Subject: Enlarged robotic hand with wrist for grasping experiments

Hello,

Our research group studies how a hand settles round objects of unknown shape. We need one five-digit robotic hand on a two-axis wrist. It should be at least one and a half times life size, so that we can film the joints and reach them. We will build a single copy.

Each digit must close on its own, within 2.5 s, and adapt to what it touches. The thumb must swing across the palm and pinch a small object against a finger. A finger should hold 100 g on its end segment. The wrist should turn at least 80° and tilt at least 15° each way. Please stay under 520 mm high, 350 mm wide with the thumb out, and 1.6 kg.

It stands upright on our stand, within 3° of plumb, in a dry room at 15 to 30 °C. The stand has four M3 screws at 76 × 32 mm and two 3 mm dowels 88 mm apart, on the centre line. All motors must be in the hand or wrist. Our control box has nine plain H-bridges, 6 V and 2 A each, with adjustable current limits and no sensor inputs. Its cable ends in a 26-way high-density D-sub plug, shell size A.

Students will knock the thumb and run the wrist into its limits. Parts that wear must be replaceable at the bench with hand tools.

Our own prototype shop will make it. Its printers take 250 × 210 mm, 210 mm high, and we have one technician for about a week of metalwork. Materials and bought parts should stay near €500.

Regards,
The grasping group

---

**How large, and what moves it**

An adult hand is about 190 mm long. At twice that, a palm cover printed upright would be 213 mm high, and the printer stops at 210 mm. I settle on 351 mm from wrist face to fingertip, 1.85 times life size. The palm is 177 mm wide, 197 mm high and 40 mm deep. With its knuckles and pegs it is 228.5 mm long and lies on the bed in one piece.

The box has nine bridges and there are eight motions: five curls, the thumb swing, and wrist turn and tilt. That leaves one bridge spare. Position servos want a pulse signal that the box doesn't give, and motors with encoders would have nothing to report to. If half of the €500 goes on motors, each may cost about €28. So I take plain brushed gear motors: eight of the 12 × 10 × 24 mm kind, rated 0.1 N·m, and one flat 46 mm motor for the turn. The small ones are held to 0.22 N·m by the current limit, as their gears bear 0.25 N·m for a moment.

**One string for two joints**

A linkage would bend both finger joints in a fixed ratio, whatever the finger meets. A string lets the second joint go on closing when the first is blocked, which is what the group wants to study. One string therefore curls each digit and latex bands on its back open it.

A finger holds by pressing. At a friction of 0.5, 100 g between two contacts needs 1 N on each. Just beyond the last joint, 70 mm out, that asks 0.07 N·m of the knuckle, and I allow 0.04 N·m more for the finger's own 66 g at about 65 mm. The spool has a 6 mm core, so the 0.5 mm string winds at 3.25 mm radius and pulls 0.1 / 0.00325 = 31 N. About 83% passes the journal and the outlet. At 6.2 mm lever that gives 0.16 N·m, less 0.03 N·m for the band: 0.13 N·m against 0.11. A 12 mm core would halve the pull and leave about 0.05 N·m. A full curl takes an estimated 44.5 mm of string, or 2.2 turns.

The string bends over ceramic eyelets, three to a digit, so it doesn't saw into the plastic. A second cord winds onto the spool's stub as the string pays out. It comes taut when the digit is straight and stalls the motor, which gives the controller a datum without a sensor.

**Four motors behind four fingers**

The fingers stand at a pitch of 42.5 mm. A motor with its leads, spool and journal takes 43.9 mm, so four can't lie in one row. I put two in each of two rows, 32 mm apart, each spool straight under its finger. The upper row is close to the knuckles, so its strings lean up to 30° toward the front. At the current limit each lifts its motor with up to 68 × sin 30° = 34 N. The palm cover therefore has pads on the motors, caps on the journals and a beam across the upper row.

All four fingers turn on one 5 mm shoulder bolt, 150 mm long.

**A thumb that gives way**

The thumb sits on its own small palm, which swings 110° on two arms. A motor drives the upper arm directly; a gear stage would take more room in the palm. Knocks would reach the gears, so the arm is clamped to the motor's hub by a disc spring, set to slip at 0.22 N·m. The lower arm turns on a 2.5 mm steel pin. With the thumb out, that arm rests on a post.

**Carrying the hand at the wrist**

The tilt is the hardest joint. Take the hand 20° forward, the stand 3° out, and the fingers level. The fingers, 0.27 kg at about 160 mm, give 0.42 N·m; palm and thumb, 0.83 kg at about 50 mm, give 0.41; the load gives 0.17. That is 1.0 N·m with the thumb out. Swung to the front, the thumb's 0.16 kg moves some 80 mm forward, which makes it about 1.1. Two small motors driving directly would have to carry over 0.5 N·m each, more than twice what their gears bear. A second flat motor gives only 0.4 N·m.

So the spare bridge drives a second tilt motor, and both work through a gear stage: a steel pinion of 10 teeth on a brass sector cut as part of a 64-tooth wheel, module 0.8. That gives 2 × 0.1 × 6.4 × 0.9 = 1.15 N·m. The hand hangs on a 5 mm steel axle 29.6 mm above the motors, so no motor shaft carries its weight. The price is travel: the upper wrist lands on the cradle's end blocks at 20°.

The turn axis is nearly upright, so the 1.1 N·m leans on it with only 1.1 × sin 3° = 0.06 N·m, against 0.4 rated. The motor's own bush carries the hand. A separate large bearing would resist knocks better, but it adds height and cost. A post 26° wide runs in a track and stops the turn at 90° each way. A stalled motor presses on it with 1 N·m / 0.021 m = 48 N. A strike at full speed may reach about 140 N, so the post stands between sloping buttresses.

**Plastic where it can be, metal where it must**

For one hand, moulds make no sense. The shells, digits and snap pins are printed in PLA, which is stiff and cheap and suits a room at 30 °C. Each piece is laid so that its main bending runs along the layers where possible: fingers lie palm side down, the palm on its back. Pivot bores in the phalanges and clamp are drilled after printing. Most screws go into melted-in brass inserts.

The technician's week limits the metal pieces to eleven: five aluminium spools, two pinions, two sectors and two hubs. The small motors' shafts have a D, and 0.22 N·m on a 3 mm shaft puts some 200 N on the edge of the flat, which would round out a printed bore. The sectors are brass for their teeth and for the axle's thread.

**Leads and order of work**

Each motor has a keyed two-way plug, so a spare with its leads on goes in without soldering. The harness leaves the palm at the wrist, passes behind the tilt axle, goes down through the middle wrist and lies in a slack loop in the base, which takes up the turn. The nine motors use 18 of the 26 contacts.

The base is built first, then the middle wrist with its motors and clamp. The digits are made up as units. The fingers go into their lugs from above; their motors and the thumb are laid into the palm from the front. The upper wrist is screwed on, the hand lowered until the gears mesh, and the axle screwed in from the left. The palm cover goes on last, with seven screws.

**Check against the brief**

- Scale: met, 1.85 times life size. Height 465 mm of 520 and width about 310 mm of 350: met.
- Mass: met on estimate. I budgeted 1.25 kg; the pieces add up to about 1.4 kg. To be weighed.
- Closing time: met by calculation. At 68 rpm the 2.2 turns take 1.9 s for a finger, and the thumb needs 1.3 s, both under 2.5 s.
- Adapting grip: met in principle by the shared string; to be tested.
- 100 g on the end segment: met by calculation for an object gripped against the palm, 17 mm beyond the last joint. At the very tip it asks about 0.18 N·m, over the 0.13 rated with the finger straight and under the 0.32 peak, so a steady hold there is missed. A weight laid on a level finger is missed too: it pulls the finger shut against the bands alone. A thinner spool core that cures the first would slow closing to 1.9 × (0.18 + 0.03) / 0.16 = 2.5 s, with nothing to spare, and bands that cure the second would take 0.11 of the string's 0.16 N·m. So I ask the group: is a steady grip against the palm, up to those 17 mm beyond the last joint, enough?
- Pinch: met against the ring finger, for short holds at rated curl and for longer ones at half of it. The thumb's rated curl puts an estimated 0.16 N·m on a swing rated 0.1. For longer holds the box limits that curl, and the ring finger's against it, to half the rated torque. That leaves about 0.5 × 0.16 = 0.08 N·m on the swing, within its rating, and weakens the pinch.
- Turn ±90° and tilt ±20°: met. Holding the tilt is to be tested: with the thumb in front and the fingers level it needs about 1.1 of its 1.15 N·m, and slightly more than that with the load at the very tip. At the 15° asked, fingers and load lean out 19 mm less and save 0.37 × 9.81 × 0.019 = 0.07 N·m. The box can't sense the angle, so with that load any lean past 15° is run on to the stop, which carries the hand with the motors off. If the hand sinks at 15° in the test, the gear ratio has to be raised. On a level forearm it would be overloaded.
- Stand, D-sub and 6 V: met, with four M3 inserts at 76 × 32 mm, two dowel holes 88 mm apart and a 26-way size A socket. Each small motor is limited to 0.7 A, and the turn motor stalls at 1.5 A, under the 2 A.
- Motors in hand and wrist: met.
- Knocks: the thumb's clutch slips before its gears suffer, to be tested. Full-speed strikes on the turn and tilt stops are to be tested; searches for them run slowly. The turn motor's bush is the weak spot for knocks at the fingertips, and that stays open. The hand's 1.1 N·m alone puts about 1.1 / 0.012 = 92 N on each end of its 12 mm. Both loads must be set against the maker's limit; if they exceed it, a separate bearing has to go in under the middle wrist.
- Dry room, 15 to 30 °C: not shown for the motor seats, as PLA softens near 60 °C. Long stalls are cut back to rated current, 0.6 W in a small motor, but the seats' temperature is still to be worked out and measured. If they get too warm, holds must be shortened or those pieces printed in a plastic that bears more heat.
- Wearing parts: met for the bands, which unhook by hand, and the strings, which need a cover off and the motor lifted out. Missed so far for the eyelets and gear sectors: the model has them in plain epoxy, which ties each to its printed piece. Before release the eyelets must change to hot glue, which alcohol loosens, and the sectors to epoxy against release wax: with the axle out and the hand lifted off, they then slide out from below. Both could thus be changed at the bench; their hold is to be tested. A small motor is changed with the metal piece bonded to its shaft.
- Printer size: met, with the palm the longest piece at 228.5 mm of 250 and the cover the tallest at 197 mm of 210.
- Technician's week: not timed; eleven metal pieces serve it. The shop has to estimate their hours before release.
- €500: not costed. Plain motors, no encoders and printed shells serve it, but the parts list must be priced before anything is ordered.

The model below has neither a thinner spool core nor stronger bands. Its release waits for the group's answer on the 100 g: if a grip up to those 17 mm isn't enough, the string's lever, the core and the bands have to be worked out anew together. The pinch is limited, and the tilt run on to its stop, from the control box.

design.py (build123d, millimetres) builds the pieces and their assembly, and ends with product, the parts list, where each made piece names the folder of its shop programs. Its other words: bodies: what moves as one, the first standing still; joins: how the copies of a body hold; joints: a tree, each at 0 in the pose drawn; flexible: thin and springy; stops: copies that meet at the end of a range; couples: gears, screws, belts and cables; springs: their two ends; cables: drawn only; order: each copy with the way it comes from, and how far; show: about six seconds of the product at work; stands: false if it is held, hung or bolted down; mounted: what a wall, door or bench holds; in_place: wound, tied or threaded where it sits; yearly: how many are made in a year; spec: the ratings, loads, sizes and flows of such a product; drives: what moves each axis; tools: tool points with their payload. Part 1 of 3:

FILE: design.py
"""Five-digit tendon hand on a two-axis wrist: printed PLA, nine DC gear motors."""

import functools
import math
from types import SimpleNamespace

from build123d import *


PLAY = 0.3  # between printed faces
RUN = 0.4  # on the diameter of a printed pivot
SNUG = 0.1  # a side, round a motor
BOND = 0.1  # a side, for glue
LEAD_IN = 0.5
FAR = 300  # length of a cut that goes right through
UP = (Align.CENTER, Align.CENTER, Align.MIN)
DOWN = (Align.CENTER, Align.CENTER, Align.MAX)

# N20 gear motor: gearbox face on z = 0, shaft toward +z, its flat toward +y
N20_W, N20_H, N20_GEARS, N20_CAN, N20_TAGS = 12, 10, 9, 15, 2.5
N20_L = N20_GEARS + N20_CAN
N20_SHAFT, N20_FLAT, N20_SHAFT_L, N20_BOSS, N20_TAG_X = 3, 2.5, 10, 4, 4
SOLDER = 1.8  # from the can's end to a lead on its tag
LEAD_ROOM = 4.5  # behind a motor, for its tags and leads
D_BORE, D_FLAT = N20_SHAFT + 0.02, N20_FLAT + 0.02  # broached in each metal piece that an N20 drives
JOURNAL_D = 6  # stub of a spool or pinion: it runs in a saddle, which shares the side load with the gearbox
SADDLE_D = JOURNAL_D + 2 * SNUG

# Keyed two-way connector of each motor, PicoBlade pattern: the socket's mouth on z = 0, its back toward +y
LEAD_SOCKET, LEAD_PLUG, PLUG_IN, LEAD_PITCH = (5.6, 4.2, 7.5), (4.2, 2.8, 5.5), 3, 1.25
RACK_WALL = 1.4
RACK_PITCH = LEAD_SOCKET[0] + 2 * BOND + RACK_WALL

# Screws: thread: (clearance hole, counterbore, insert's hole, insert's length)
M2, M3 = 2, 3
FIXING = {M2: (2.4, 4.4, 3, 4), M3: (3.4, 6.5, 4, 5)}
COARSE = {M2: 2.6, M3: 3.6}  # clearance holes to ISO 273 coarse, for the screws of the palm's cover and of the upper wrist

# Wrist base
BASE_W, BASE_D, BASE_H = 100, 55, 24
WELL_D, WELL_X, WELL_DEPTH = 37, 20, 10
WELL_FLOOR = 3  # the right well holds the leads' slack loop
TURN_D, TURN_H, TURN_OFF = 46, 20, 10.5  # flat gear motor; its shaft stands off its middle
TURN_SHAFT, TURN_FLAT, TURN_SHAFT_L = 7, 6, 26
TURN_BOSS, TURN_BOSS_H = 11, 2  # the collar of its bronze bush, which is the turn's thrust face
TURN_SCREWS = [(-TURN_OFF, y) for y in (-15, 15)]
TURN_TAG_Y, TURN_TAG_Z = 5, 16
STAND_SCREWS = [(x, y) for x in (-38, 38) for y in (-16, 16)]
STAND_PINS, STAND_PIN_D = [(-44, 0), (44, 0)], 3
SOCKET_AT, SOCKET_BOSS = (17.5, 32, 9.5), (43, 17.5)  # D-sub shell size A (IEC 60807), in the rear wall
SOCKET_FLANGE, SOCKET_SHELL, SOCKET_BACK, SOCKET_SCREW_Y = (12.5, 39.1), (8.4, 24.7), (10.7, 27.5, 4.5), 16.65
SOCKET_CUT, SOCKET_WAY = (11.4, 28.8, 5), (23, 22)  # its panel cut-out, and the width and length of the way on to the well
SOCKET_WAY_R = 4  # its corners are round, as the stop post stands on its roof
SOCKET_FLARE = 8  # its end opens into the motor's seat, so no thin edge stands between them
SOCKET_PITCH, SOCKET_ROW, SOCKET_CUPS, JACK_L, JACK_NUT_Z = 2.29, 1.98, 7, 10, 6
M3_NUT, M3_LOCK_NUT = (5.5, 2.4, 2.4), (5.5, 2.4, 4)  # across flats, hexagon, height
BUNDLE, BUNDLE_Z = 4.4, 9  # the leads' thickness together, and their height in the well
TIE_AT, TIE_W, TIE_T, SADDLE = (28, 5), 2.5, 1, (8, 6)  # their strain relief
TURN_RACK_AT = (18.3, -2)
TURN_RANGE = 90
POST_R, POST_START, POST_ARC, TRACK_DEPTH = (19.3, 22.7, 27), 52, 26, 3  # the turn's stop: a post that runs in a track under the middle wrist
POST_FOOT, POST_FLARE = 19, 60  # length and slope of its buttresses

# Middle wrist
MIDDLE_W, MIDDLE_D, MIDDLE_Z, MIDDLE_TOP = 92, 50, 36, 57
TILT_MOTOR_Z, TILT_X = 63.6, 29  # the tilt motors' line, and the gearbox faces on it
CRADLE_W, CRADLE_D, CRADLE_H, DIVIDER = 61, 17, 3.8, 4
CRADLE_TOP = MIDDLE_TOP + CRADLE_H
BLOCK_X, BLOCK_TOP, BLOCK_WINDOW = 40.5, 67.4, (3.5, 3)  # a block at each end of the cradle houses a pinion, and stops the tilt
TURN_HUB_FLATS, TURN_HUB_TOP = 12, 52  # steel hexagon in the middle wrist; its neck stands on the motor's collar
TURN_HUB_Z, TURN_BORE, TURN_BORE_FLAT = BASE_H + TURN_BOSS_H, TURN_SHAFT + 0.02, TURN_FLAT + 0.02
CROSS_Z, CROSS_SEAT, CROSS_L = 44, 8, 12  # a screw from behind draws the turn shaft's flat against the hub's
WRIST_WAY, WAY_D = (9.5, 8.5), 9  # the leads' way through the middle wrist
TILT_RACK_AT = (-5, 16.5)

# Tilt gears: a pinion on each motor drives a sector in the upper wrist, which swings on an axle above them
TILT = 20
MODULE, PRESSURE_ANGLE, PINION_TEETH, SECTOR_TEETH, SHIFT = 0.8, 20, 10, 64, 0.4
PINION_BACKLASH, SECTOR_BACKLASH = 0.02, 0.14
TILT_RATIO = SECTOR_TEETH / PINION_TEETH
TILT_Z = TILT_MOTOR_Z + MODULE * (PINION_TEETH + SECTOR_TEETH) / 2
PINION_R, SECTOR_R = MODULE * (PINION_TEETH / 2 + 1 + SHIFT), MODULE * (SECTOR_TEETH / 2 + 1 - SHIFT)
PINION_GAP, PINION_W = 1, 5  # from the gearbox's face
SECTOR_T, SECTOR_CUT, TANG = 4, 10, 7  # thickness, teeth that it has, and its tang's half width and height over the axle
SECTOR_ARC = 360 * SECTOR_CUT / SECTOR_TEETH
AXLE_D, AXLE_L, AXLE_HEAD, AXLE_THREAD, AXLE_THREAD_L = 5, 65, (9, 4, 2.5), 4, 7
AXLE_BORE, SECTOR_BORE = AXLE_D + SNUG, AXLE_D + 0.02
SECTOR_X = (AXLE_L - SECTOR_T) / 2  # the sectors' inner faces

# Tilt clamp: holds both motors down and bears the axle, so the gears' centre distance lies in one piece
CLAMP_Z, CLAMP_X = TILT_MOTOR_Z + N20_H / 2, SECTOR_X - PLAY
CLAMP_HALF, CLAMP_HEAD, CLAMP_BACK, CLAMP_FOOT_TOP = 9.6, 7, 20, 64.3
CLAMP_WAY = (16, 4.5)  # the leads' channel down its back: half width, floor
FOOT_SCREWS, FOOT_SEAT, FOOT_SCREW_L = [(-23, 15), (23, 15)], 61, 10
CLAMP_SCREW, CLAMP_SEAT, CLAMP_SCREW_L = (0, -2), 75.5, 20

# Upper wrist
UPPER_Z, PALM_Z = 71.6, 114
UPPER_FOOT, UPPER_HEAD = (90, 46), (72, 40)
UPPER_WALL, UPPER_LID = 2.6, 4
WRIST_PEGS = [(-25, -6), (25, 6)]
PEG_SLOT = 1.5  # the second peg's travel in its slot
WRIST_SCREWS = [(x, y) for x in (-12, 12) for y in (-11, 11)]
PALM_WAY = (-23, 8)  # the leads' way out of the palm

# Palm. It and all that it carries are sized from the middle of its wrist face, as (x, z).
RIM, BACK, FLOOR, WALL, BACK_EDGE = -20, 20, 17.4, 4.5, 3
PALM_LEFT = [(-34, 0), (-50, 15), (-63, 36), (-71, 57), (-77, 83), (-81, 122), (-82, 160)]
PALM_RIGHT = [(34, 0), (56, 20), (71, 40), (80, 57), (87, 82), (92.5, 118), (95, 160)]
PALM_H, PALM_ARCH, PALM_CORNER = 193, 4, 16
TOWER_D, TOWER_BLEND = 12.5, 1
TOWERS = [(-69, 163), (-64, 110), (-49, 45), (-3, 77), (-5, 16), (74, 117)]
CORNER_TOWER = (81.5, 178.5)
CORNER_SEAT, CORNER_SCREW_L = 15.5, 40  # its screw goes in from the back, into the cover
PEG_D, PEG_L = 4, 3
CASING_TOP, MOTOR_Y = -9, -5
UPPER_ROW, LOWER_ROW = 179.5, 147.5
UPPER_CASING = (-58, 68, 170.5)  # from x, to x, lower edge
LOWER_CASING = (-57, 79, 30)  # from x, to x, height
GUIDE, GUIDE_H, GUIDE_WAY, GUIDE_EDGE = 8.5, 7.4, (5, 5.2), 0.6
GUIDES_UP = [(-70, 139.5), (-43, 117), (83, 147.5)]  # leads pass through these along z
GUIDE_ACROSS, GUIDE_ON_CASING = (10.5, 96), (-12, 180)
GATE_X, GATE_Z, GATE_GAP = -27, 44, 5.5  # all leads pass between two guides
PALM_RACK_AT, PALM_SOCKETS = (-33, 78), 6

# Knuckles
FINGER_PITCH = 42.5
FINGER_X = [-60.5 + k * FINGER_PITCH for k in range(4)]
LITTLE_X, INDEX_X = FINGER_X[0], FINGER_X[-1]
FRONT = 9.5  # from a digit's base joint to its palm side
KNUCKLE_Y, KNUCKLE_Z = RIM + FRONT, 209.5
FORK, LUG_T, LUG_TOP, LUG_R = 13, 7.5, 16, 18.5
LUG_FOOT = 186
LEFT_CHEEK_X, RIGHT_CHEEK_X, RIGHT_CHEEK_Z = -79.5, 93, 218
BOLT_D, BOLT_L, BOLT_X, BOLT_THREAD_L = 5, 150, -73, 15
BOLT_BORE = BOLT_D + RUN
PIVOT_D = 4  # the thumb's
BOLT_HEAD_SEAT, BOLT_NUT_SEAT = 10, 12.5

# Digits, from their base joint: z along, y toward the back
TONGUE, TONGUE_R = FORK - 2 * PLAY, 10.6
GROOVE, GROOVE_DEPTH = 5.2, 4.6
STRING_Y, STRING_D = -6.4, 0.5
# Flanged ceramic eyelets take every bend of a string: one where it leaves the palm, one at each end of a collar
EYE_BORE, EYE_D, EYE_L, EYE_FLANGE, EYE_FLANGE_T, EYE_MOUTH_R, EYE_TAIL_R = 1.4, 3, 3, 4.4, 1, 1.3, 0.5
EYE_SEAT, EYE_ROOM, EYE_WAY = EYE_D + 2 * BOND, EYE_FLANGE + RUN, EYE_L + EYE_FLANGE_T + LEAD_IN
HEEL_Z = 3  # the base joint's stop
HOOK_D, HOOK_HEAD, HOOK_H = 6, 8.5, 4.2  # posts for the elastics
ELASTIC, BAND_EDGE_R = 1.2, 1.5  # their section, and the radius of each edge that they bend over
HEAD_CHAMFER = 1.5
WINDOW_DEPTH, WINDOW_R, BAR_T = 8, 1.8, 3
PAD_RAMP, PAD_BLEND = 40, 5  # degrees and radius, where a tip's flat runs out into its pad
PIN_D, PIN_FLATS, PIN_HEAD_T = 9, 7.4, 2.5
PIN_END, PIN_BARB, PIN_SLIT = 8.4, 0.55, (3.4, 17)  # its sprung end
BARB_W, BARB_LAND, BARB_LEAD = 4, 0.4, 20
# Sections: (z, front, back, half width, taper toward the front). Those of a tip are taken from its pin.
FINGER = SimpleNamespace(
    spine=23, collar_z=19, scoop=LUG_R + 0.6, pin_y=4, pin_z=53, head_r=15, fork=15, stop_z=4, hook_z=-7, tip_hook_z=15,
    groove=GROOVE_DEPTH, bore=BOLT_BORE, pin_grip=10.5, pin_head=14.5, tip_bands=2, span=26, tip_back=17.8,
    collar=[(9, -14.5, 27.5, 15, 0.14), (37.5, -13, 24.2, 13.1, 0.14)],
    tip=[(-16, -16, 16, 12, 0.13), (-6, -17, 17.5, 13.3, 0.13), (20, -17.5, 17.5, 13.4, 0.12), (35, -17.5, 16, 13.2, 0.11), (45, -16.5, 14, 12.5, 0.09),
         (53, -14, 12, 11.8, 0.06), (62, -15.5, 8.5, 11.4, 0.03), (71, -18, 5.5, 11, 0), (80, -17.5, 2, 10, 0)],
    length=88.5, ceiling=17, window=33, recess=(38.5, 45))
SHORTER = 7.5  # index and little finger
THUMB = SimpleNamespace(
    spine=16.3, collar_z=10.5, scoop=13.3, pin_y=0, pin_z=33, head_r=11.5, fork=10, stop_z=4, hook_z=-10, tip_hook_z=11,
    groove=3.3, bore=PIVOT_D + RUN, pin_grip=12, pin_head=11, tip_bands=1, span=21, tip_back=15.9,
    collar=[(10.5, -9.8, 16, 18.3, 0.17), (22.5, -9.8, 15.6, 16.3, 0.14)],
    tip=[(-11, -10.3, 15, 15.8, 0.08), (3, -10.5, 15.6, 15.2, 0.08), (14, -10.6, 15, 16, 0.06), (26, -10.4, 12.5, 17.8, 0.04),
         (35, -14, 8.5, 18.2, 0), (43, -20.5, 3, 17.2, 0), (50, -23.5, -2, 15, 0)],
    length=58, ceiling=11.5, window=21.5, recess=(24.3, 28.8))

# Spool
SPOOL_D, SPOOL_W, SPOOL_GAP = 18, 7, 2
SPOOL_CORE, SPOOL_GROOVE, SPOOL_FLANGE, SPOOL_JOURNAL = 6, 2.4, 3, 6  # the flange at the motor is the thick one
SPOOL_Z = SPOOL_GAP + SPOOL_FLANGE + SPOOL_GROOVE / 2  # from the gearbox's face to the string
SPOOL_ROOM, SPOOL_STOP = 26, SPOOL_GAP + SPOOL_W + 0.4  # a wall there keeps the spool on its shaft
WINCH_R = (SPOOL_CORE + STRING_D) / 2
WINDING = [-1, 1, -1, 1, 1]  # the sense in which each spool takes its string up
KNOT_HOLE, KNOT_R, KNOT_POCKET, KNOT_DEPTH = 1, 5.5, 4, 1.4  # the string's knot lies sunk in the thick flange
POINT = 0.3  # the length of a drill's point, in diameters

# Check cord: it winds onto the spool's journal as the string pays out, and comes taut when the digit is straight.
# Its knots lie in the hollow journal and behind a slit of the casing; its slack lies in a chamber that the cover shuts
CORD_D, CORD_HOLE_Z, CORD_HOLLOW_Z = 0.8, 10.8, 10.2
CORD_ROOM, CORD_ROOM_L, CORD_WALL, CORD_KNOT = 12, 3, 2.5, 3.2
CORD_SLIT, CORD_SLIT_Y = 1, -2  # its width, and its floor, in line with the taut cord
SADDLE_Z, SADDLE_END = SPOOL_STOP + CORD_ROOM_L, SPOOL_STOP + SPOOL_JOURNAL
SADDLE_TOP, SADDLE_HALF = 1 - N20_H / 2, CORD_ROOM / 2 + CORD_WALL

# Thumb swing, from the upper slot: x toward the thumb, z up the axis
SWING_AT, SWING_Y, SWING_LEAN, SWING_MOTOR_Z = (48.5, 68), -13.6, 19, 1
SWING_RANGE = 110  # the thumb then meets the ring finger
SWING_PLINTH, SWING_PLINTH_Y = (30, 39, 4), -2  # width, length, start
CASING_W = 18
ARM_R = SWING_Y - RIM
DRIVE_ARM, LOWER_ARM = (-5, -1), (-40, -35)
RIBS, RIB_END = [(-26, -16), (-58, -48)], -14
SWING_REST = (18, 26)  # the lower arm lies on this post when the thumb is out
# Slip clutch, from the gearbox's face: a disc spring clamps the drive arm against the flange of a hub on the shaft.
# Its nut is set until the arm slips at 0.22 N m (about 130 N), under the 0.25 that the gears bear, and fixed with thread locker
HUB_D, HUB_PITCH, HUB_FLANGE, HUB_FLANGE_T, HUB_SPIGOT, HUB_HOLLOW = 6, 0.75, 12, 1.2, 5, 3.2
HUB_GAP, HUB_HOLLOW_Z = SWING_MOTOR_Z - DRIVE_ARM[1], N20_SHAFT_L + 1
HUB_END = SWING_MOTOR_Z - RIBS[0][1] - PLAY  # its spigot stands on the upper rib
CLUTCH_WASHER, CLUTCH_NUT = (6.5, 13, 1), (8, 2, 2)
DISC_BORE, DISC_D, DISC_T, DISC_FREE, DISC_SQUEEZE = 6.2, 12.5, 0.35, 0.8, 0.25  # DIN 2093 C
WASHER_Z = HUB_GAP + HUB_FLANGE_T + DRIVE_ARM[1] - DRIVE_ARM[0]
DISC_Z = WASHER_Z + CLUTCH_WASHER[2]
CLUTCH_NUT_Z = DISC_Z + DISC_FREE - DISC_SQUEEZE
HUB_THREAD = (WASHER_Z, 12.5)
SLOTS, SLOT_W, SLOT_END, NOTCH_Y = (0, -38), 15, -21, 0
SWING_PIN, SWING_PIN_L, SWING_PIN_Z = 2.5, 40, -58
SWING_ROOM = [(22.5, -68), (28, -50), (32, -37), (35, -16), (35.5, 0), (35, 27)]  # what the thumb palm sweeps round

# Palm cover: (z, from x, to x, height at the edge, height at the crown)
DOME = [(-3, -45, 45, 7, 9), (16, -58, 60, 9, 14.5), (48, -74, 81, 9.5, 18.5), (90, -83, 93, 9.5, 20), (135, -87, 99, 9.5, 20.5),
        (170, -87, 100, 8.5, 20), (200, -87, 100, 6, 15.5)]
COVER_BEVEL = (186, 18, 197.5, 7)  # z and height of its two edges
COVER_EDGE, COVER_BLEND, SKIN, COVER_RIM = 2.5, 8, 2, 3
COVER_SEAT, BOSS_D = 6, 8.5  # under the screws' heads
PAD = (9, 16)  # presses a motor into its pocket
BEAM_W = 7  # a beam over the upper row carries its strings' lift to the two corner screws
CAP_HALF = CORD_ROOM / 2 + 1.2  # a cap shuts each cord's chamber, and holds the journal in its saddle
PILOT_L, PILOT_DEPTH = 15, 2  # lugs that locate the cover inside the walls
PILOTS = [(-81, 142), (93.5, 142), (-38, 196), (12, 0)]

# Thumb palm
THUMB_INNER = [(50, -1.5), (77, 39), (90.5, 77.5)]
THUMB_OUTER = [(146, 87), (129, 38), (107.5, 8)]
THUMB_CORNERS = (15.5, 12)
THUMB_POINT_R = 0.8  # a bead can't lay a sharp point
THUMB_BACK, THUMB_FLOOR, THUMB_WALL = 10, 7, 4
THUMB_TOWERS, THUMB_TOWER_D = [(77.5, 16), (124.5, 65.5)], 9.5
THUMB_AT, THUMB_RISE = (147.5, 48), 30
THUMB_LUG_TOP = 8.5
THUMB_CLEVIS = [(7, -56), (13, -56), (19.3, THUMB_LUG_TOP), (-19, THUMB_LUG_TOP), (-19, -8)]
THUMB_MOTOR_AT, THUMB_MOTOR_Y, THUMB_MOTOR_LEAN = (109.5, 39.5), -9, 18
PIVOT_L, PIVOT_X, PIVOT_THREAD_L, PIVOT_SEAT, PIVOT_BOSS = 45, -34, 7, 8.5, 7
THUMB_COVER = [(0, 0), (1.5, 0), (2.8, 0.7), (7.7, 7), (8.4, 8.2), (8.6, 9.5)]  # (height, inset)
THUMB_COVER_SEAT, THUMB_PILOT = 4, 1
THUMB_OUTLET_L, THUMB_NOTCH = 16, 10.5  # the string's hole through clevis and wall, and the notch that squares its inner end
THUMB_WAY_Z, THUMB_WAY_D = -8.5, 5.6  # the hole under the drive arm that the motor's plug goes through


def spot(at, y, lean=0):
    """A place on the palm, leaning toward the thumb."""
    return Location((at[0], y, at[1]), (0, lean, 0))


PALM = Pos(0, 0, PALM_Z)
SWING = spot(SWING_AT, SWING_Y, SWING_LEAN)
THUMB_BASE = spot(THUMB_AT, KNUCKLE_Y, 90 - THUMB_RISE)
KNUCKLES = [spot((x, KNUCKLE_Z), KNUCKLE_Y) for x in FINGER_X]
FINGER_MOTORS = [spot((x - way * SPOOL_Z, row), MOTOR_Y, way * 90) for x, row, way in zip(FINGER_X, (UPPER_ROW, LOWER_ROW) * 2, (-1, 1) * 2)]
SWING_MOTOR = SWING * Pos(0, 0, SWING_MOTOR_Z) * Rot(0, 180, 0)
THUMB_MOTOR = spot(THUMB_MOTOR_AT, THUMB_MOTOR_Y, 180 - THUMB_MOTOR_LEAN)
TILT_MOTORS = [Pos(way * TILT_X, 0, TILT_MOTOR_Z) * Rot(-90, 0, 0) * Rot(0, way * 90, 0) for way in (-1, 1)]
SECTORS = [Pos(way * SECTOR_X, 0, TILT_Z) * Rot(90, 0, 0) * Rot(0, way * 90, 0) for way in (-1, 1)]
SOCKET = Pos(SOCKET_AT) * Rot(90, 0, 0) * Rot(0, 0, 90)
TIE = Pos(*TIE_AT, 0) * Rot(0, 0, 90)
PALM_RACK = spot(PALM_RACK_AT, FLOOR - LEAD_SOCKET[1] / 2)
TILT_RACK = Pos(*TILT_RACK_AT, MIDDLE_TOP + LEAD_SOCKET[1] / 2) * Rot(-90, 0, 0) * Rot(0, -90, 0)
TURN_RACK = Pos(*TURN_RACK_AT, WELL_FLOOR + LEAD_SOCKET[1] / 2) * Rot(-90, 0, 0) * Rot(0, 180, 0)


def face_on(y):
    """The plane at y, drawn in (x, z); it looks toward the viewer."""
    return Plane.XZ.offset(-y)


def block(x, y, z):
    """A box between three pairs of limits."""
    with BuildPart() as box:
        with Locations((min(x), min(y), min(z))):
            Box(abs(x[1] - x[0]), abs(y[1] - y[0]), abs(z[1] - z[0]), align=Align.MIN)
    return box.part


def rod(d, start, end):
    with BuildPart() as bar:
        with BuildSketch(Plane(start, z_dir=Vector(end) - Vector(start))):
            Circle(d / 2)
        extrude(amount=(Vector(end) - Vector(start)).length)
    return bar.part


def bore(d, start, end, both=False):
    """A hole with a lead-in at its start, or at both ends."""
    length, r = (Vector(end) - Vector(start)).length, d / 2
    far_end = [(r, length - LEAD_IN), (r + LEAD_IN, length)] if both else [(r, length)]
    with BuildPart() as hole:
        with BuildSketch(Plane.XZ):
            Polygon((0, 0), (r + LEAD_IN, 0), (r, LEAD_IN), *far_end, (0, length), align=None)
        revolve(axis=Axis.Z)
    return Plane(start, z_dir=Vector(end) - Vector(start)).location * hole.part


def peg(place):
    """A locating peg that stands along z."""
    with BuildPart() as stud:
        Cylinder(PEG_D / 2, PEG_L, align=UP)
        chamfer(stud.edges().group_by(Axis.Z)[-1], LEAD_IN)
    return place * stud.part


def d_shaft(d, flat, z0, z1):
    """A shaft along z with its flat toward +y."""
    with BuildPart() as shaft:
        add(rod(d, (0, 0, z0), (0, 0, z1)))
        add(block((-d, d), (flat - d / 2, d), (z0, z1)), mode=Mode.SUBTRACT)
    return shaft.part


def drilled(d, start, end):
    """A blind hole, at full diameter up to end, with the drill's point beyond."""
    length = (Vector(end) - Vector(start)).length
    with BuildPart() as hole:
        with BuildSketch(Plane.XZ):
            Polygon((0, 0), (d / 2, 0), (d / 2, length), (0, length + POINT * d), align=None)
        revolve(axis=Axis.Z)
    return Plane(start, z_dir=Vector(end) - Vector(start)).location * hole.part


def n20_bore(z0, z1):
    """The broached D of a metal hub; the shaft enters at z0."""
    with BuildPart() as seat:
        add(d_shaft(D_BORE, D_FLAT, z0, z1))
        with Locations((0, 0, z0)):
            Cone(D_BORE / 2 + PLAY, 0, D_BORE / 2 + PLAY, align=UP)
    return seat.part


def u_slot(d, z0, z1, reach=N20_H):
    """A round-bottomed slot along z, open toward -y."""
    with BuildPart() as slot:
        with BuildSketch(Plane.XY.offset(z0)):
            Circle(d / 2)
            Rectangle(d, reach, align=(Align.CENTER, Align.MAX))
        extrude(amount=z1 - z0)
    return slot.part


def ring_part(radii, heights, start, arc):
    """A part of a ring about z, from the angle start on."""
    with BuildPart() as ring:
        with BuildSketch(Plane.XZ):
            with Locations((radii[0], heights[0])):
                Rectangle(radii[1] - radii[0], heights[1] - heights[0], align=Align.MIN)
        revolve(axis=Axis.Z, revolution_arc=arc)
    return Rot(0, 0, start) * ring.part


def wall_top(x):
    """The height of the palm's arched top wall."""
    left, right = PALM_LEFT[-1][0], PALM_RIGHT[-1][0]
    return PALM_H + PALM_ARCH * (1 - ((2 * x - left - right) / (right - left)) ** 2)


def outlet(motor, way, base, surface):
    """The eyelet by which a string leaves its palm, sunk in the face at that height under the base joint; it points along the string from the spool."""
    seat = base * Pos(0, STRING_Y, surface - EYE_FLANGE_T)
    at = (motor.inverse() * seat).position
    toward = Vector(at.X, at.Y)
    tangent = toward.normalized().rotate(Axis.Z, way * math.degrees(math.acos(WINCH_R / toward.length))) * WINCH_R + Vector(0, 0, SPOOL_Z)
    along = seat.position - (motor * Pos(tangent)).position
    return Plane(seat.position, x_dir=Vector(0, 1, 0).cross(along), z_dir=along).location


OUTLETS = [*(outlet(motor, way, knuckle, wall_top(x) - KNUCKLE_Z) for motor, way, knuckle, x in zip(FINGER_MOTORS, WINDING, KNUCKLES, FINGER_X)),
           outlet(THUMB_MOTOR, WINDING[4], THUMB_BASE, -TONGUE_R - 0.6)]


def outlet_hole(length):
    """The seat of an outlet's eyelet; the room of its flange is open toward the palm side, where a curled digit's string goes."""
    with BuildPart() as hole:
        add(rod(EYE_SEAT, (0, 0, 0), (0, 0, -length)))
        add(u_slot(EYE_ROOM, 0, EYE_L))
    return hole.part


def collar_eyes(digit):
    """The places of the eyelets at both ends of a phalanx's collar."""
    return [Pos(0, STRING_Y, digit.collar_z - 1) * Rot(180, 0, 0), Pos(0, STRING_Y, digit.collar[-1][0])]


def band_edge(y, z, way, half=FORK / 2):
    """What is taken off a stop's back edge at (y, z), to round it for the elastics; the stop looks along way in z."""
    with BuildPart() as corner:
        with BuildSketch(Plane.YZ):
            with Locations((y, z)):
                Rectangle(2 * BAND_EDGE_R, 2 * BAND_EDGE_R)
            with Locations((y - BAND_EDGE_R, z - way * BAND_EDGE_R)):
                Circle(BAND_EDGE_R, mode=Mode.SUBTRACT)
        extrude(amount=half, both=True)
    return corner.part


def slots(count):
    """The places of the sockets in a rack."""
    return [Pos((k - (count - 1) / 2) * RACK_PITCH, 0, 0) for k in range(count)]


def rack(count):
    """Ribs that locate a row of lead sockets; each socket's leads leave between two shoulders."""
    w, t, l = LEAD_SOCKET
    half, side = (count * RACK_PITCH + RACK_WALL) / 2, w / 2 + BOND
    with BuildPart() as ribs:
        add(block((-half, half), (-t / 2, t / 2), (-l - RACK_WALL, -RACK_WALL)))
        for place in slots(count):
            with BuildSketch(Plane(place * Pos(0, 0, -l))):
                Polygon((-side, t / 2), (-side, PLAY - t / 2), (-side - PLAY, -t / 2), (side + PLAY, -t / 2), (side, PLAY - t / 2), (side, t / 2), align=None)
            extrude(amount=l, dir=(0, 0, 1), mode=Mode.SUBTRACT)
            add(place * block((1 - side, side - 1), (-t, t), (-2 * l, 0)), mode=Mode.SUBTRACT)
    return ribs.part


def tooth_gap(teeth, shift, backlash):
    """The room between two involute teeth, on the x axis."""
    pressure, pitch = math.radians(PRESSURE_ANGLE), MODULE * teeth / 2
    base, root, past_tip = pitch * math.cos(pressure), pitch + MODULE * (shift - 1.25), pitch + MODULE * (shift + 1.1)
    involute = lambda r: math.tan(a := math.acos(min(base / r, 1))) - a
    width = MODULE * (math.pi / 2 - 2 * shift * math.tan(pressure)) + backlash
    flank = lambda r, side: Vector(r, 0).rotate(Axis.Z, side * math.degrees(width / (2 * pitch) - involute(pitch) + involute(r)))
    start = max(base, root)
    with BuildSketch() as gap:
        with BuildLine():
            for side in (-1, 1):
                Spline(*[flank(start + (past_tip - start) * (k / 6) ** 1.5, side) for k in range(7)])
                if root < base:
                    Line(flank(root, side), flank(base, side))
            ThreePointArc(flank(root, -1), (root, 0), flank(root, 1))
            ThreePointArc(flank(past_tip, -1), (past_tip, 0), flank(past_tip, 1))
        make_face()
    return gap.sketch


@functools.cache
def motor_pocket(spool):
    """Room for an N20, open toward -y with a lead-in: its body, its tags, its shaft and perhaps its spool."""
    opening, mouth, side = -N20_H, 1 - N20_H / 2, N20_W / 2 + SNUG
    with BuildPart() as pocket:
        with BuildSketch(Plane.XY.offset(SNUG)):
            Polygon((0, N20_H / 2), (0, opening), (side + LEAD_IN, opening), (side + LEAD_IN, mouth), (side, mouth + LEAD_IN), (side, N20_H / 2), align=None)
            mirror(about=Plane.YZ)
        extrude(amount=-N20_L - 2 * SNUG)
        add(block((-5, 5), (opening, 3), (-N20_L - LEAD_ROOM, -N20_L)))
        add(block((-N20_BOSS / 2 - PLAY, N20_BOSS / 2 + PLAY), (opening, N20_BOSS / 2 + PLAY), (0, 5)))
        if spool:
            add(block((-spool / 2, spool / 2), (opening, SPOOL_D / 2 + 1), (SPOOL_GAP - 0.5, SPOOL_STOP)))
    return pocket.part


@functools.cache
def journal_room(way):
    """Beyond a spool: the check cord's chamber, its slit and the room of its knot, away from the digit; then the journal's saddle."""
    reach = MOTOR_Y - RIM
    with BuildPart() as room:
        add(u_slot(CORD_ROOM, SPOOL_STOP, SADDLE_Z, reach))
        add(u_slot(SADDLE_D, SADDLE_Z, SADDLE_END, reach))
        add(block((0, way * SADDLE_HALF), (-reach, CORD_SLIT_Y), (SADDLE_Z - CORD_SLIT, SADDLE_Z)))
        add(block((way * SADDLE_HALF, way * (SADDLE_HALF + CORD_KNOT)), (-reach, CORD_SLIT_Y + CORD_KNOT / 2), (SPOOL_STOP, SADDLE_Z + CORD_KNOT / 2)))
    return room.part


def motor_pad(reach):
    """The post of a cover that bears on an N20."""
    return block((-PAD[0] / 2, PAD[0] / 2), (-N20_H / 2 - reach, -N20_H / 2), (-0.5 - PAD[1], -0.5))


def journal_cap(reach):
    """The post of a cover that shuts a check cord's chamber; its tongue goes into the saddle, over the journal."""
    half = SADDLE_D / 2 - PLAY
    with BuildPart() as cap:
        add(block((-CAP_HALF, CAP_HALF), (-reach, SADDLE_TOP - PLAY), (SPOOL_STOP + SNUG, SADDLE_END)))
        add(block((-half, half), (-reach, -SADDLE_D / 2), (SADDLE_Z + PLAY, SADDLE_END - PLAY)))
    return cap.part


@functools.cache
def hook(root, bands=1):
    """A post for a set of elastics, standing toward +y on a foot that reaches down by root."""
    neck, top = bands * ELASTIC + 0.4, HOOK_H + (bands - 1) * ELASTIC
    with BuildPart() as post:
        with BuildSketch():
            Polygon((0, -root), (HOOK_D / 2, -root), (HOOK_D / 2, neck), (HOOK_HEAD / 2, neck + (HOOK_HEAD - HOOK_D) / 2), (HOOK_HEAD / 2, top), (0, top), align=None)
        revolve(axis=Axis.Y)
    return post.part


def section(z, front, back, half, taper):
    """A digit's section: a full oval, narrower toward the palm side."""
    swell = lambda v: math.copysign(abs(v) ** 0.68, v) if abs(v) > 1e-9 else 0
    turns = [math.radians(a + 90 * q) for q in range(1, 5) for a in (0, 14, 45, 76)]
    points = [(half * swell(math.cos(t)) * (1 + taper * swell(math.sin(t))), (front + back) / 2 + (back - front) / 2 * swell(math.sin(t)), z) for t in turns]
    return Face(Wire([Edge.make_spline([Vector(p) for p in points], periodic=True, parameters=list(range(len(points) + 1)))]))


def even(rows, count=26):
    """Sections at even steps, on curves through the given ones that never overshoot."""
    steps = [math.hypot(b[0] - a[0], max(abs(v - u) for u, v in zip(a[1:4], b[1:4]))) for a, b in zip(rows, rows[1:])]
    rates = [[(v - u) / h for u, v in zip(a, b)] for a, b, h in zip(rows, rows[1:], steps)]
    slopes = [rates[0], *([2 * p * q / (p + q) if p * q > 0 else 0 for p, q in zip(a, b)] for a, b in zip(rates, rates[1:])), rates[-1]]
    out = []
    for i in range(count):
        s, k = i * sum(steps) / (count - 1), 0
        while k < len(steps) - 1 and s > steps[k]:
            s, k = s - steps[k], k + 1
        t, h = s / steps[k], steps[k]
        out.append([(1 + 2 * t) * (1 - t) ** 2 * a + t * (1 - t) ** 2 * h * p + t * t * (3 - 2 * t) * b + t * t * (t - 1) * h * q
                    for a, b, p, q in zip(rows[k], rows[k + 1], slopes[k], slopes[k + 1])])
    return out


def domed(rows, length):
    """The rows, closed by a blunt dome that ends at length."""
    z, front, back, half, taper = rows[-1]
    middle, deep = (front + back) / 2, (back - front) / 2
    return rows + [(z + (length - z) * rise, middle - lean - deep * size, middle - lean + deep * size, half * size, taper)
                   for rise, size, lean in ((0.45, 0.88, 0.7), (0.75, 0.7, 1.1), (0.93, 0.45, 1.3), (1, 0.15, 1.4))]


# ---------------------------------------------------------------- wrist

def post_buttresses():
    """They spread the stop post's foot both ways, and leave the motor's way in and the leads' well free."""
    top = MIDDLE_Z - 1
    with BuildPart() as flare:
        with BuildSketch(Plane.YZ.rotated((0, 0, POST_START + POST_ARC / 2))):
            with Locations((0, BASE_H)):
                Trapezoid(POST_FOOT, top - BASE_H, POST_FLARE, align=(Align.CENTER, Align.MIN))
        extrude(amount=BASE_D)
        add(ring_part(POST_R[::2], (BASE_H, top), 0, 180), mode=Mode.INTERSECT)
        for x, d in ((-TURN_OFF, TURN_D + 2 * (SNUG + LEAD_IN)), (WELL_X, WELL_D)):
            add(rod(d, (x, 0, BASE_H), (x, 0, top)), mode=Mode.SUBTRACT)
    return flare.part


def make_wrist_base():
    clear, _, insert, insert_l = FIXING[M3]
    (cut_w, cut_l, cut_depth), (way_l, way_depth) = SOCKET_CUT, SOCKET_WAY
    with BuildPart() as base:
        with BuildSketch():
            SlotOverall(BASE_W, BASE_D)
        extrude(amount=BASE_H)
        with BuildSketch():  # the socket's boss
            with Locations(SOCKET_AT[:2]):
                RectangleRounded(SOCKET_BOSS[0], BASE_D / 2, 1.5, align=(Align.CENTER, Align.MAX))
        extrude(amount=SOCKET_BOSS[1])
        for x, depth in ((-WELL_X, WELL_DEPTH), (WELL_X, BASE_H - WELL_FLOOR)):
            with Locations((x, 0, BASE_H)):
                Cylinder(WELL_D / 2, depth, align=DOWN, mode=Mode.SUBTRACT)
        add(bore(TURN_D + 2 * SNUG, (-TURN_OFF, 0, BASE_H), (-TURN_OFF, 0, BASE_H - TURN_H)), mode=Mode.SUBTRACT)
        with Locations(*[Location((x, y, 0), (180, 0, 0)) for x, y in TURN_SCREWS]):
            CounterSinkHole(clear / 2, 3.4, BASE_H - TURN_H, 90)
        for x, y in STAND_SCREWS:
            add(bore(insert, (x, y, 0), (x, y, insert_l + 3)), mode=Mode.SUBTRACT)
        for x, y in STAND_PINS:
            add(bore(STAND_PIN_D + SNUG, (x, y, 0), (x, y, 2 * STAND_PIN_D)), mode=Mode.SUBTRACT)
        # the socket's cut-out, open to its screws' holes; the leads' way; the nuts' slots from below
        with BuildSketch(Plane(SOCKET)):
            RectangleRounded(cut_w, cut_l, 2)
            SlotCenterToCenter(2 * SOCKET_SCREW_Y, clear, rotation=90)
        extrude(amount=cut_depth, mode=Mode.SUBTRACT)
        with BuildSketch(Plane(SOCKET)):
            RectangleRounded(cut_w, way_l, SOCKET_WAY_R)
        extrude(amount=way_depth, mode=Mode.SUBTRACT)
        add(SOCKET * block((-cut_w / 2, cut_w / 2), (0, SOCKET_AT[0]), (way_depth - SOCKET_FLARE, way_depth)), mode=Mode.SUBTRACT)
        for y in (-SOCKET_SCREW_Y, SOCKET_SCREW_Y):
            add(SOCKET * rod(clear, (0, y, 0), (0, y, JACK_L - PLAY)), mode=Mode.SUBTRACT)
            with BuildSketch(Plane(SOCKET * Pos(0, y, JACK_NUT_Z))):
                RegularPolygon((M3_NUT[0] + SNUG) / 2, 6, major_radius=False)
                Rectangle(SOCKET_AT[2], M3_NUT[0] + SNUG, align=(Align.MAX, Align.CENTER))
            extrude(amount=M3_NUT[2] + SNUG, mode=Mode.SUBTRACT)
        with Locations(TIE * Pos(0, 0, WELL_FLOOR)):  # saddle of the cable tie
            Box(*SADDLE, BUNDLE_Z - BUNDLE / 2 - WELL_FLOOR, align=UP)
            Box(TIE_W + 2 * PLAY, SADDLE[1], TIE_T + 2 * PLAY, align=UP, mode=Mode.SUBTRACT)
        add(TURN_RACK * rack(1))
        # stop post: a broad foot between buttresses, and a tooth in the middle wrist's track
        add(ring_part(POST_R[::2], (BASE_H, MIDDLE_Z - 1), POST_START, POST_ARC))
        add(post_buttresses())
        add(ring_part(POST_R[:2], (MIDDLE_Z - 1, MIDDLE_Z + TRACK_DEPTH - 2 * PLAY), POST_START, POST_ARC))
    return base.part


def cradle_end():
    """The block at the cradle's right end; the upper wrist's underside lands flat on its bevels at full tilt."""
    half, slope = CRADLE_D / 2, math.tan(math.radians(TILT))
    landing = TILT_Z - (TILT_Z - UPPER_Z) / math.cos(math.radians(TILT))  # where that underside cuts the middle plane
    with BuildPart() as end:
        with BuildSketch(Plane.YZ.offset(CRADLE_W / 2)):
            Polygon((0, MIDDLE_TOP), (half, MIDDLE_TOP), (half, landing - half * slope), ((landing - BLOCK_TOP) / slope, BLOCK_TOP), (0, BLOCK_TOP), align=None)
            mirror(about=Plane.YZ)
        extrude(amount=BLOCK_X - CRADLE_W / 2)
        add(block((CRADLE_W / 2, CRADLE_W / 2 + BLOCK_WINDOW[0]), (-half, half), (MIDDLE_TOP, MIDDLE_TOP + BLOCK_WINDOW[1])), mode=Mode.SUBTRACT)
        add(rod(2 * (SECTOR_R + LEAD_IN), (0, 0, TILT_Z), (SECTOR_X + SECTOR_T + LEAD_IN, 0, TILT_Z)), mode=Mode.SUBTRACT)
    return end.part


def make_middle_wrist():
    clear, counterbore, insert, insert_l = FIXING[M3]
    with BuildPart() as middle:
        with BuildSketch(Plane.XY.offset(MIDDLE_Z)):
            SlotOverall(MIDDLE_W, MIDDLE_D)
        extrude(amount=MIDDLE_TOP - MIDDLE_Z)
        # cradle: each motor drops in from above with its pinion on
        add(block((-CRADLE_W / 2, CRADLE_W / 2), (-CRADLE_D / 2, CRADLE_D / 2), (MIDDLE_TOP, CRADLE_TOP)))
        add(block((-DIVIDER / 2, DIVIDER / 2), (-CRADLE_D / 2, -5), (MIDDLE_TOP, CLAMP_Z - 2 * PLAY)))
        with PolarLocations(0, 2):
            add(cradle_end())
        for motor in TILT_MOTORS:
            for y, gap in ((N20_H / 2, SNUG), (TILT_MOTOR_Z - CRADLE_TOP + LEAD_IN, SNUG), (TILT_MOTOR_Z - CRADLE_TOP, SNUG + LEAD_IN)):
                with BuildSketch(Plane(motor * Pos(0, y, -N20_L / 2) * Rot(90, 0, 0))):
                    Rectangle(N20_W + 2 * gap, N20_L + 2 * gap)
            loft(ruled=True, mode=Mode.SUBTRACT)
            add(motor * u_slot(2 * (PINION_R + LEAD_IN), 0, PINION_GAP + PINION_W + LEAD_IN), mode=Mode.SUBTRACT)
            add(motor * u_slot(SADDLE_D, 0, N20_SHAFT_L + PLAY), mode=Mode.SUBTRACT)
            add(motor * rod(clear, (0, 0, 0), (0, 0, BLOCK_X - TILT_X)), mode=Mode.SUBTRACT)
        for (x, y), z in (*((at, MIDDLE_TOP) for at in FOOT_SCREWS), (CLAMP_SCREW, CRADLE_TOP)):
            add(bore(insert, (x, y, z), (x, y, z - insert_l - 2)), mode=Mode.SUBTRACT)
        add(TILT_RACK * rack(2))
        add(bore(WAY_D, (*WRIST_WAY, MIDDLE_Z), (*WRIST_WAY, CRADLE_TOP)), mode=Mode.SUBTRACT)
        # seat of the turn hub, which bears on its floor; the cross bolt's hole; the stop post's track
        for z, gap in ((MIDDLE_Z, BOND + LEAD_IN), (MIDDLE_Z + LEAD_IN, BOND), (TURN_HUB_TOP, BOND)):
            with BuildSketch(Plane.XY.offset(z)):
                RegularPolygon(TURN_HUB_FLATS / 2 + gap, 6, major_radius=False)
        loft(ruled=True, mode=Mode.SUBTRACT)
        add(rod(clear, (0, 0, CROSS_Z), (0, CROSS_SEAT, CROSS_Z)), mode=Mode.SUBTRACT)
        add(rod(counterbore, (0, CROSS_SEAT, CROSS_Z), (0, MIDDLE_D, CROSS_Z)), mode=Mode.SUBTRACT)
        add(ring_part((POST_R[0] - PLAY, POST_R[1] + PLAY), (MIDDLE_Z, MIDDLE_Z + TRACK_DEPTH), POST_START - TURN_RANGE, POST_ARC + 2 * TURN_RANGE), mode=Mode.SUBTRACT)
    return middle.part


def make_turn_hub():
    """Reamed for the round foot of the turn shaft, and broached for its flat."""
    corner, lip = TURN_HUB_FLATS / 2 - PLAY, TURN_BORE / 2 + PLAY
    with BuildPart() as hub:
        with BuildSketch(Plane.XY.offset(MIDDLE_Z)):
            RegularPolygon(TURN_HUB_FLATS / 2, 6, major_radius=False)
        extrude(amount=TURN_HUB_TOP - MIDDLE_Z)
        add(rod(TURN_BOSS, (0, 0, TURN_HUB_Z), (0, 0, MIDDLE_Z)))
        with BuildSketch(Plane.XZ):
            Polygon((corner, TURN_HUB_TOP), (corner + 2, TURN_HUB_TOP), (corner + 2, TURN_HUB_TOP - 2), align=None)
            Polygon((0, TURN_HUB_Z), (lip, TURN_HUB_Z), (0, TURN_HUB_Z + lip), align=None)
        revolve(axis=Axis.Z, mode=Mode.SUBTRACT)
        add(drilled(TURN_BORE, (0, 0, TURN_HUB_Z), (0, 0, MIDDLE_Z)), mode=Mode.SUBTRACT)
        add(d_shaft(TURN_BORE, TURN_BORE_FLAT, TURN_HUB_Z, TURN_HUB_TOP), mode=Mode.SUBTRACT)
        add(rod(FIXING[M3][0], (0, -TURN_HUB_FLATS, CROSS_Z), (0, TURN_HUB_FLATS, CROSS_Z)), mode=Mode.SUBTRACT)
    return hub.part

def make_tilt_clamp():
    clear, counterbore, _, _ = FIXING[M3]
    side, heel, ledge = N20_W / 2 + SNUG, CRADLE_D / 2 + SNUG, CRADLE_TOP + PLAY
    with BuildPart() as clamp:
        with BuildSketch(Plane.YZ) as profile:  # a tower over the motors, and a foot that the cradle's back locates
            Polygon((-CLAMP_HALF, CLAMP_Z), (side, CLAMP_Z), (side, ledge), (heel, ledge), (heel, MIDDLE_TOP + LEAD_IN), (heel + LEAD_IN, MIDDLE_TOP),
                    (CLAMP_BACK, MIDDLE_TOP), (CLAMP_BACK, CLAMP_FOOT_TOP), (CLAMP_HALF, CLAMP_FOOT_TOP), (CLAMP_HALF, CLAMP_SEAT),
                    (CLAMP_HEAD, TILT_Z + CLAMP_HEAD), (-CLAMP_HEAD, TILT_Z + CLAMP_HEAD), (-CLAMP_HALF, CLAMP_SEAT), align=None)
            fillet(profile.vertices().group_by(Axis.Y)[-1], CLAMP_HEAD - 1)
            fillet(profile.vertices().sort_by_distance((CLAMP_HALF, CLAMP_FOOT_TOP, 0))[0], 1)
        extrude(amount=CLAMP_X, both=True)
        chamfer(clamp.edges().filter_by(Axis.Y).group_by(Axis.Z)[-1], LEAD_IN)
        add(block((-CLAMP_WAY[0], CLAMP_WAY[0]), (CLAMP_WAY[1], FAR), (0, FAR)), mode=Mode.SUBTRACT)
        add(bore(AXLE_BORE, (-CLAMP_X, 0, TILT_Z), (CLAMP_X, 0, TILT_Z), both=True), mode=Mode.SUBTRACT)
        for motor in TILT_MOTORS:  # relief round each pinion, as in the cradle
            add(motor * rod(2 * (PINION_R + LEAD_IN), (0, 0, 0), (0, 0, PINION_GAP + PINION_W)), mode=Mode.SUBTRACT)
        for (x, y), seat in (*((at, FOOT_SEAT) for at in FOOT_SCREWS), (CLAMP_SCREW, CLAMP_SEAT)):
            add(rod(clear, (x, y, MIDDLE_TOP), (x, y, seat)), mode=Mode.SUBTRACT)
            add(rod(counterbore, (x, y, seat), (x, y, FAR)), mode=Mode.SUBTRACT)
    return clamp.part


def make_tilt_pinion():
    """Drawn on its motor's shaft, from the gearbox's face."""
    with BuildPart() as pinion:
        with BuildSketch(Plane.XY.offset(PINION_GAP)):
            Circle(PINION_R)
            with PolarLocations(0, PINION_TEETH):
                add(tooth_gap(PINION_TEETH, SHIFT, PINION_BACKLASH), mode=Mode.SUBTRACT)
        extrude(amount=PINION_W)
        add(rod(JOURNAL_D, (0, 0, PINION_GAP), (0, 0, N20_SHAFT_L)))
        chamfer(pinion.edges().group_by(Axis.Z)[-1], PLAY)
        add(n20_bore(PINION_GAP, N20_SHAFT_L), mode=Mode.SUBTRACT)
    return pinion.part


def sector_corners():
    """The right side of a sector's blank, from the end of its toothed arc to the top of its tang."""
    edge = math.radians(SECTOR_ARC / 2)
    return [(SECTOR_R * math.sin(edge), -SECTOR_R * math.cos(edge)), (TANG, -TANG / math.tan(edge)), (TANG, TANG - 1), (TANG - 1, TANG)]


def sector_blank():
    right = sector_corners()
    left = [(-x, y) for x, y in reversed(right)]
    with BuildSketch() as blank:
        with BuildLine():
            Polyline(*right, *left)
            ThreePointArc(left[-1], (0, -SECTOR_R), right[0])
        make_face()
    return blank.sketch


def sector(hole):
    """Lies flat about the axle, its teeth toward -y."""
    with BuildPart() as gear:
        with BuildSketch():
            add(sector_blank())
            with PolarLocations(0, SECTOR_CUT + 1, 270 - SECTOR_ARC / 2, SECTOR_ARC, endpoint=True):
                add(tooth_gap(SECTOR_TEETH, -SHIFT, SECTOR_BACKLASH), mode=Mode.SUBTRACT)
        extrude(amount=SECTOR_T)
        add(rod(hole, (0, 0, 0), (0, 0, SECTOR_T)), mode=Mode.SUBTRACT)
    return gear.part


def make_left_sector():
    """Reamed for the axle's shoulder."""
    return sector(SECTOR_BORE)


def make_right_sector():
    """Tapped for the axle's end."""
    return sector(AXLE_THREAD)


def wrist_taper(wall):
    with BuildPart() as taper:
        for z, (w, d) in ((UPPER_Z, UPPER_FOOT), (PALM_Z, UPPER_HEAD)):
            with BuildSketch(Plane.XY.offset(z)):
                SlotOverall(w - 2 * wall, d - 2 * wall)
        loft()
    return taper.part


def make_upper_wrist():
    lid, outer = PALM_Z - UPPER_LID, SECTOR_X + SECTOR_T
    first, second = WRIST_PEGS
    peg_line = math.degrees(math.atan2(second[1] - first[1], second[0] - first[0]))
    with BuildPart() as room:  # the ends stay solid, for the sectors
        add(wrist_taper(UPPER_WALL))
        add(block((-SECTOR_X, SECTOR_X), (-FAR, FAR), (UPPER_Z, lid)), mode=Mode.INTERSECT)
    with BuildPart() as upper:
        add(wrist_taper(0))
        add(room.part, mode=Mode.SUBTRACT)
        for place in SECTORS:  # a sector slides up into its pocket; the tang's flanks carry the torque
            with BuildSketch(Plane(place)):
                add(sector_blank())
                offset(amount=BOND, kind=Kind.INTERSECTION)
            extrude(amount=SECTOR_T + BOND, mode=Mode.SUBTRACT)
        # the axle goes in from the left; its head and its tip lie in the walls
        add(bore(AXLE_HEAD[0] + 2 * SNUG, (-UPPER_FOOT[0] / 2, 0, TILT_Z), (-outer, 0, TILT_Z)), mode=Mode.SUBTRACT)
        add(rod(AXLE_THREAD + 2 * SNUG, (outer, 0, TILT_Z), (SECTOR_X + AXLE_THREAD_L + 0.8, 0, TILT_Z)), mode=Mode.SUBTRACT)
        # the palm's first peg locates it in a round hole; the second clocks it in a slot that points at the first
        add(bore(PEG_D + PLAY, (*first, PALM_Z), (*first, lid)), mode=Mode.SUBTRACT)
        for z, gap in ((PALM_Z, LEAD_IN), (PALM_Z - LEAD_IN, 0), (lid, 0)):
            with BuildSketch(Plane.XY.offset(z)):
                with Locations(second):
                    SlotCenterToCenter(PEG_SLOT, PEG_D + PLAY + 2 * gap, rotation=peg_line)
        loft(ruled=True, mode=Mode.SUBTRACT)
        for x, y in WRIST_SCREWS:
            add(rod(COARSE[M3], (x, y, lid), (x, y, PALM_Z)), mode=Mode.SUBTRACT)
        add(rod(WAY_D, (*PALM_WAY, lid), (*PALM_WAY, PALM_Z)), mode=Mode.SUBTRACT)
    return upper.part


# ---------------------------------------------------------------- palm

@functools.cache
def palm_outline(inset=0):
    left, right = (PALM_LEFT[-1][0], PALM_H), (PALM_RIGHT[-1][0], PALM_H)
    with BuildSketch() as outline:
        with BuildLine():
            for side, corner, way in ((PALM_LEFT, left, -1), (PALM_RIGHT, right, 1)):
                Spline(*side, tangents=((way, 0.8), (0, 1)))
                Line(side[-1], corner)
            ThreePointArc(left, ((left[0] + right[0]) / 2, PALM_H + PALM_ARCH), right)
            Line(PALM_LEFT[0], PALM_RIGHT[0])
        make_face()
        fillet(outline.vertices().group_by(Axis.Y)[-1], PALM_CORNER)
        if inset:
            offset(amount=-inset, kind=Kind.INTERSECTION)
    return outline.sketch


def prism(outline, y0, y1):
    """An outline in (x, z), from y0 back to y1."""
    with BuildPart() as body:
        extrude(face_on(y0) * outline, amount=y1 - y0, dir=(0, 1, 0))
    return body.part


def pad_block(at, size, radius, y0, y1, edge=0):
    """A casing with round corners that stands on y1, its top edge broken."""
    with BuildPart() as casing:
        with BuildSketch(face_on(y1)):
            with Locations(at):
                RectangleRounded(*size, radius)
        extrude(amount=y1 - y0)
        if edge:
            fillet(casing.edges().group_by(Axis.Y)[0], edge)
    return casing.part


def motor_casing(depth):
    """The block round a single N20, open at the tags' end."""
    front, rear = SPOOL_GAP - 0.5, -N20_L - 3.5
    return pad_block((0, (front + rear) / 2), (CASING_W, front - rear), 1.2, 1 - N20_H / 2, depth)


def spool_saddle(depth):
    """A post for the journal of a spool that has no casing round it."""
    return block((-SADDLE_HALF, SADDLE_HALF), (SADDLE_TOP, depth), (SPOOL_STOP, SADDLE_END + 2))


def tower(d, at, floor):
    """A screw's tower, level with the rim and blended into the floor."""
    with BuildPart() as post:
        with BuildSketch() as profile:
            Polygon((0, RIM), (d / 2, RIM), (d / 2, floor), (d / 2 + 2 * TOWER_BLEND, floor), (d / 2 + 2 * TOWER_BLEND, floor + 1), (0, floor + 1), align=None)
            fillet(profile.vertices().sort_by_distance((d / 2, floor, 0))[0], TOWER_BLEND)
        revolve(axis=Axis.Y)
    return spot(at, 0) * post.part


def upper_casing(deep):
    """The casing of the upper row: it leans on the top wall, and its right end is round."""
    x0, x1, z0 = UPPER_CASING
    r = UPPER_ROW - z0
    with BuildPart() as casing:
        with BuildSketch(face_on(deep)):
            with Locations((x1 - r, z0)):
                Rectangle(x1 - r - x0, PALM_H + PALM_ARCH - z0, align=(Align.MAX, Align.MIN))
                Circle(r, align=(Align.CENTER, Align.MIN))
        extrude(amount=deep - CASING_TOP)
        fillet(casing.edges().group_by(Axis.Y)[0], 1)
    return casing.part


def swing_slot(z, width, y0, y1):
    """A slot for one arm of the thumb palm, round at its inner end."""
    with BuildPart() as slot:
        with BuildSketch(face_on(y1 - SWING_Y)):
            with Locations((SLOT_END + 40 - (width - SLOT_W) / 2, z)):
                SlotOverall(80, width)
        extrude(amount=y1 - y0)
    return SWING * slot.part


@functools.cache
def thumb_sweep():
    """The room that the thumb palm's inner wall passes through."""
    with BuildPart() as sweep:
        with BuildSketch(Plane.XZ):
            Polygon(*SWING_ROOM, (45, SWING_ROOM[-1][1] + 6), (45, SWING_ROOM[0][1]), align=None)
        revolve(axis=Axis.Z, revolution_arc=-90)
    return SWING * sweep.part


def knuckle_lugs():
    """Four clevises, with a stop and a post behind each finger; the outer cheeks slope."""
    top, half = KNUCKLE_Z + LUG_TOP, FORK / 2 + LUG_T
    with BuildPart() as lugs:
        with BuildSketch(face_on(RIM)):
            for x in FINGER_X:
                with Locations((x, LUG_FOOT)):
                    Rectangle(2 * half, top - LUG_FOOT, align=(Align.CENTER, Align.MIN))
            Polygon((LITTLE_X, top), (LITTLE_X - half - 0.5, top), (LEFT_CHEEK_X, LUG_FOOT), (LITTLE_X, LUG_FOOT), align=None)
            Polygon((INDEX_X, LUG_FOOT), (RIGHT_CHEEK_X, LUG_FOOT), (INDEX_X + half, RIGHT_CHEEK_Z), (INDEX_X, RIGHT_CHEEK_Z), align=None)
        extrude(amount=RIM - BACK)
        with BuildSketch(Plane.YZ):
            with Locations((KNUCKLE_Y, KNUCKLE_Z)):
                Circle(LUG_R)
                Rectangle(FRONT, LUG_TOP, align=(Align.MAX, Align.MIN))
                Rectangle(2 * LUG_R, KNUCKLE_Z - LUG_FOOT, align=(Align.CENTER, Align.MAX))
        extrude(amount=FAR, both=True, mode=Mode.INTERSECT)
        for knuckle in KNUCKLES:
            add(knuckle * block((-FORK / 2, FORK / 2), (-FAR, FAR), (-FAR, FAR)), mode=Mode.SUBTRACT)
            add(knuckle * block((-FORK / 2, FORK / 2), (TONGUE_R + 0.6, FINGER.spine), (LUG_FOOT - KNUCKLE_Z, HEEL_Z)))
            add(knuckle * band_edge(FINGER.spine, HEEL_Z, 1), mode=Mode.SUBTRACT)
            add(knuckle * Pos(0, FINGER.spine, FINGER.hook_z) * hook(1))
    return lugs.part


def palm_fittings():
    """All that stands on the palm's floor: motor casings, swing ribs, towers and lead guides."""
    deep = FLOOR + 1
    with BuildPart() as fittings:
        add(upper_casing(deep))
        x0, x1, height = LOWER_CASING
        add(pad_block(((x0 + x1) / 2, LOWER_ROW), (x1 - x0, height), 7, CASING_TOP, deep, 2))
        width, length, start = SWING_PLINTH
        add(SWING * pad_block((2, start + length / 2), (width, length), 6, SWING_PLINTH_Y - SWING_Y, deep - SWING_Y, 1.5))
        add(SWING_MOTOR * motor_casing(deep - SWING_Y))
        for z0, z1 in RIBS:
            with BuildSketch(Plane(SWING * Pos(0, 0, z0))) as rib:
                with Locations((RIB_END, RIM - SWING_Y)):
                    Rectangle(60, deep - RIM, align=Align.MIN)
                fillet(rib.vertices().group_by(Axis.X)[0].sort_by(Axis.Y)[0], FRONT - 1)
            extrude(amount=z1 - z0)
        gate = [(GATE_X + way * (GATE_GAP + GUIDE) / 2, GATE_Z) for way in (-1, 1)]
        for at in (*GUIDES_UP, GUIDE_ACROSS, *gate):
            add(pad_block(at, (GUIDE, GUIDE), 0.8, FLOOR - GUIDE_H, deep, GUIDE_EDGE))
        add(pad_block(GUIDE_ON_CASING, (GUIDE, GUIDE), 0.8, CASING_TOP - GUIDE_H, CASING_TOP + 1, GUIDE_EDGE))
        for at, lean in (*((at, 0) for at in GUIDES_UP), (GUIDE_ACROSS, 90)):
            add(spot(at, FLOOR, lean) * block((-GUIDE_WAY[0] / 2, GUIDE_WAY[0] / 2), (-GUIDE_WAY[1], 0), (-GUIDE / 2, GUIDE / 2)), mode=Mode.SUBTRACT)
        for motor in FINGER_MOTORS:
            add(motor * motor_pocket(SPOOL_ROOM), mode=Mode.SUBTRACT)
        add(FINGER_MOTORS[0] * spool_saddle(deep - MOTOR_Y))
        for at in (*TOWERS, CORNER_TOWER):
            add(tower(TOWER_D, at, FLOOR))
        for motor, way in zip(FINGER_MOTORS, WINDING):
            add(motor * journal_room(way), mode=Mode.SUBTRACT)
        add(SWING_MOTOR * motor_pocket(0), mode=Mode.SUBTRACT)
        add(prism(palm_outline(WALL - 1), RIM, BACK), mode=Mode.INTERSECT)
    return fittings.part
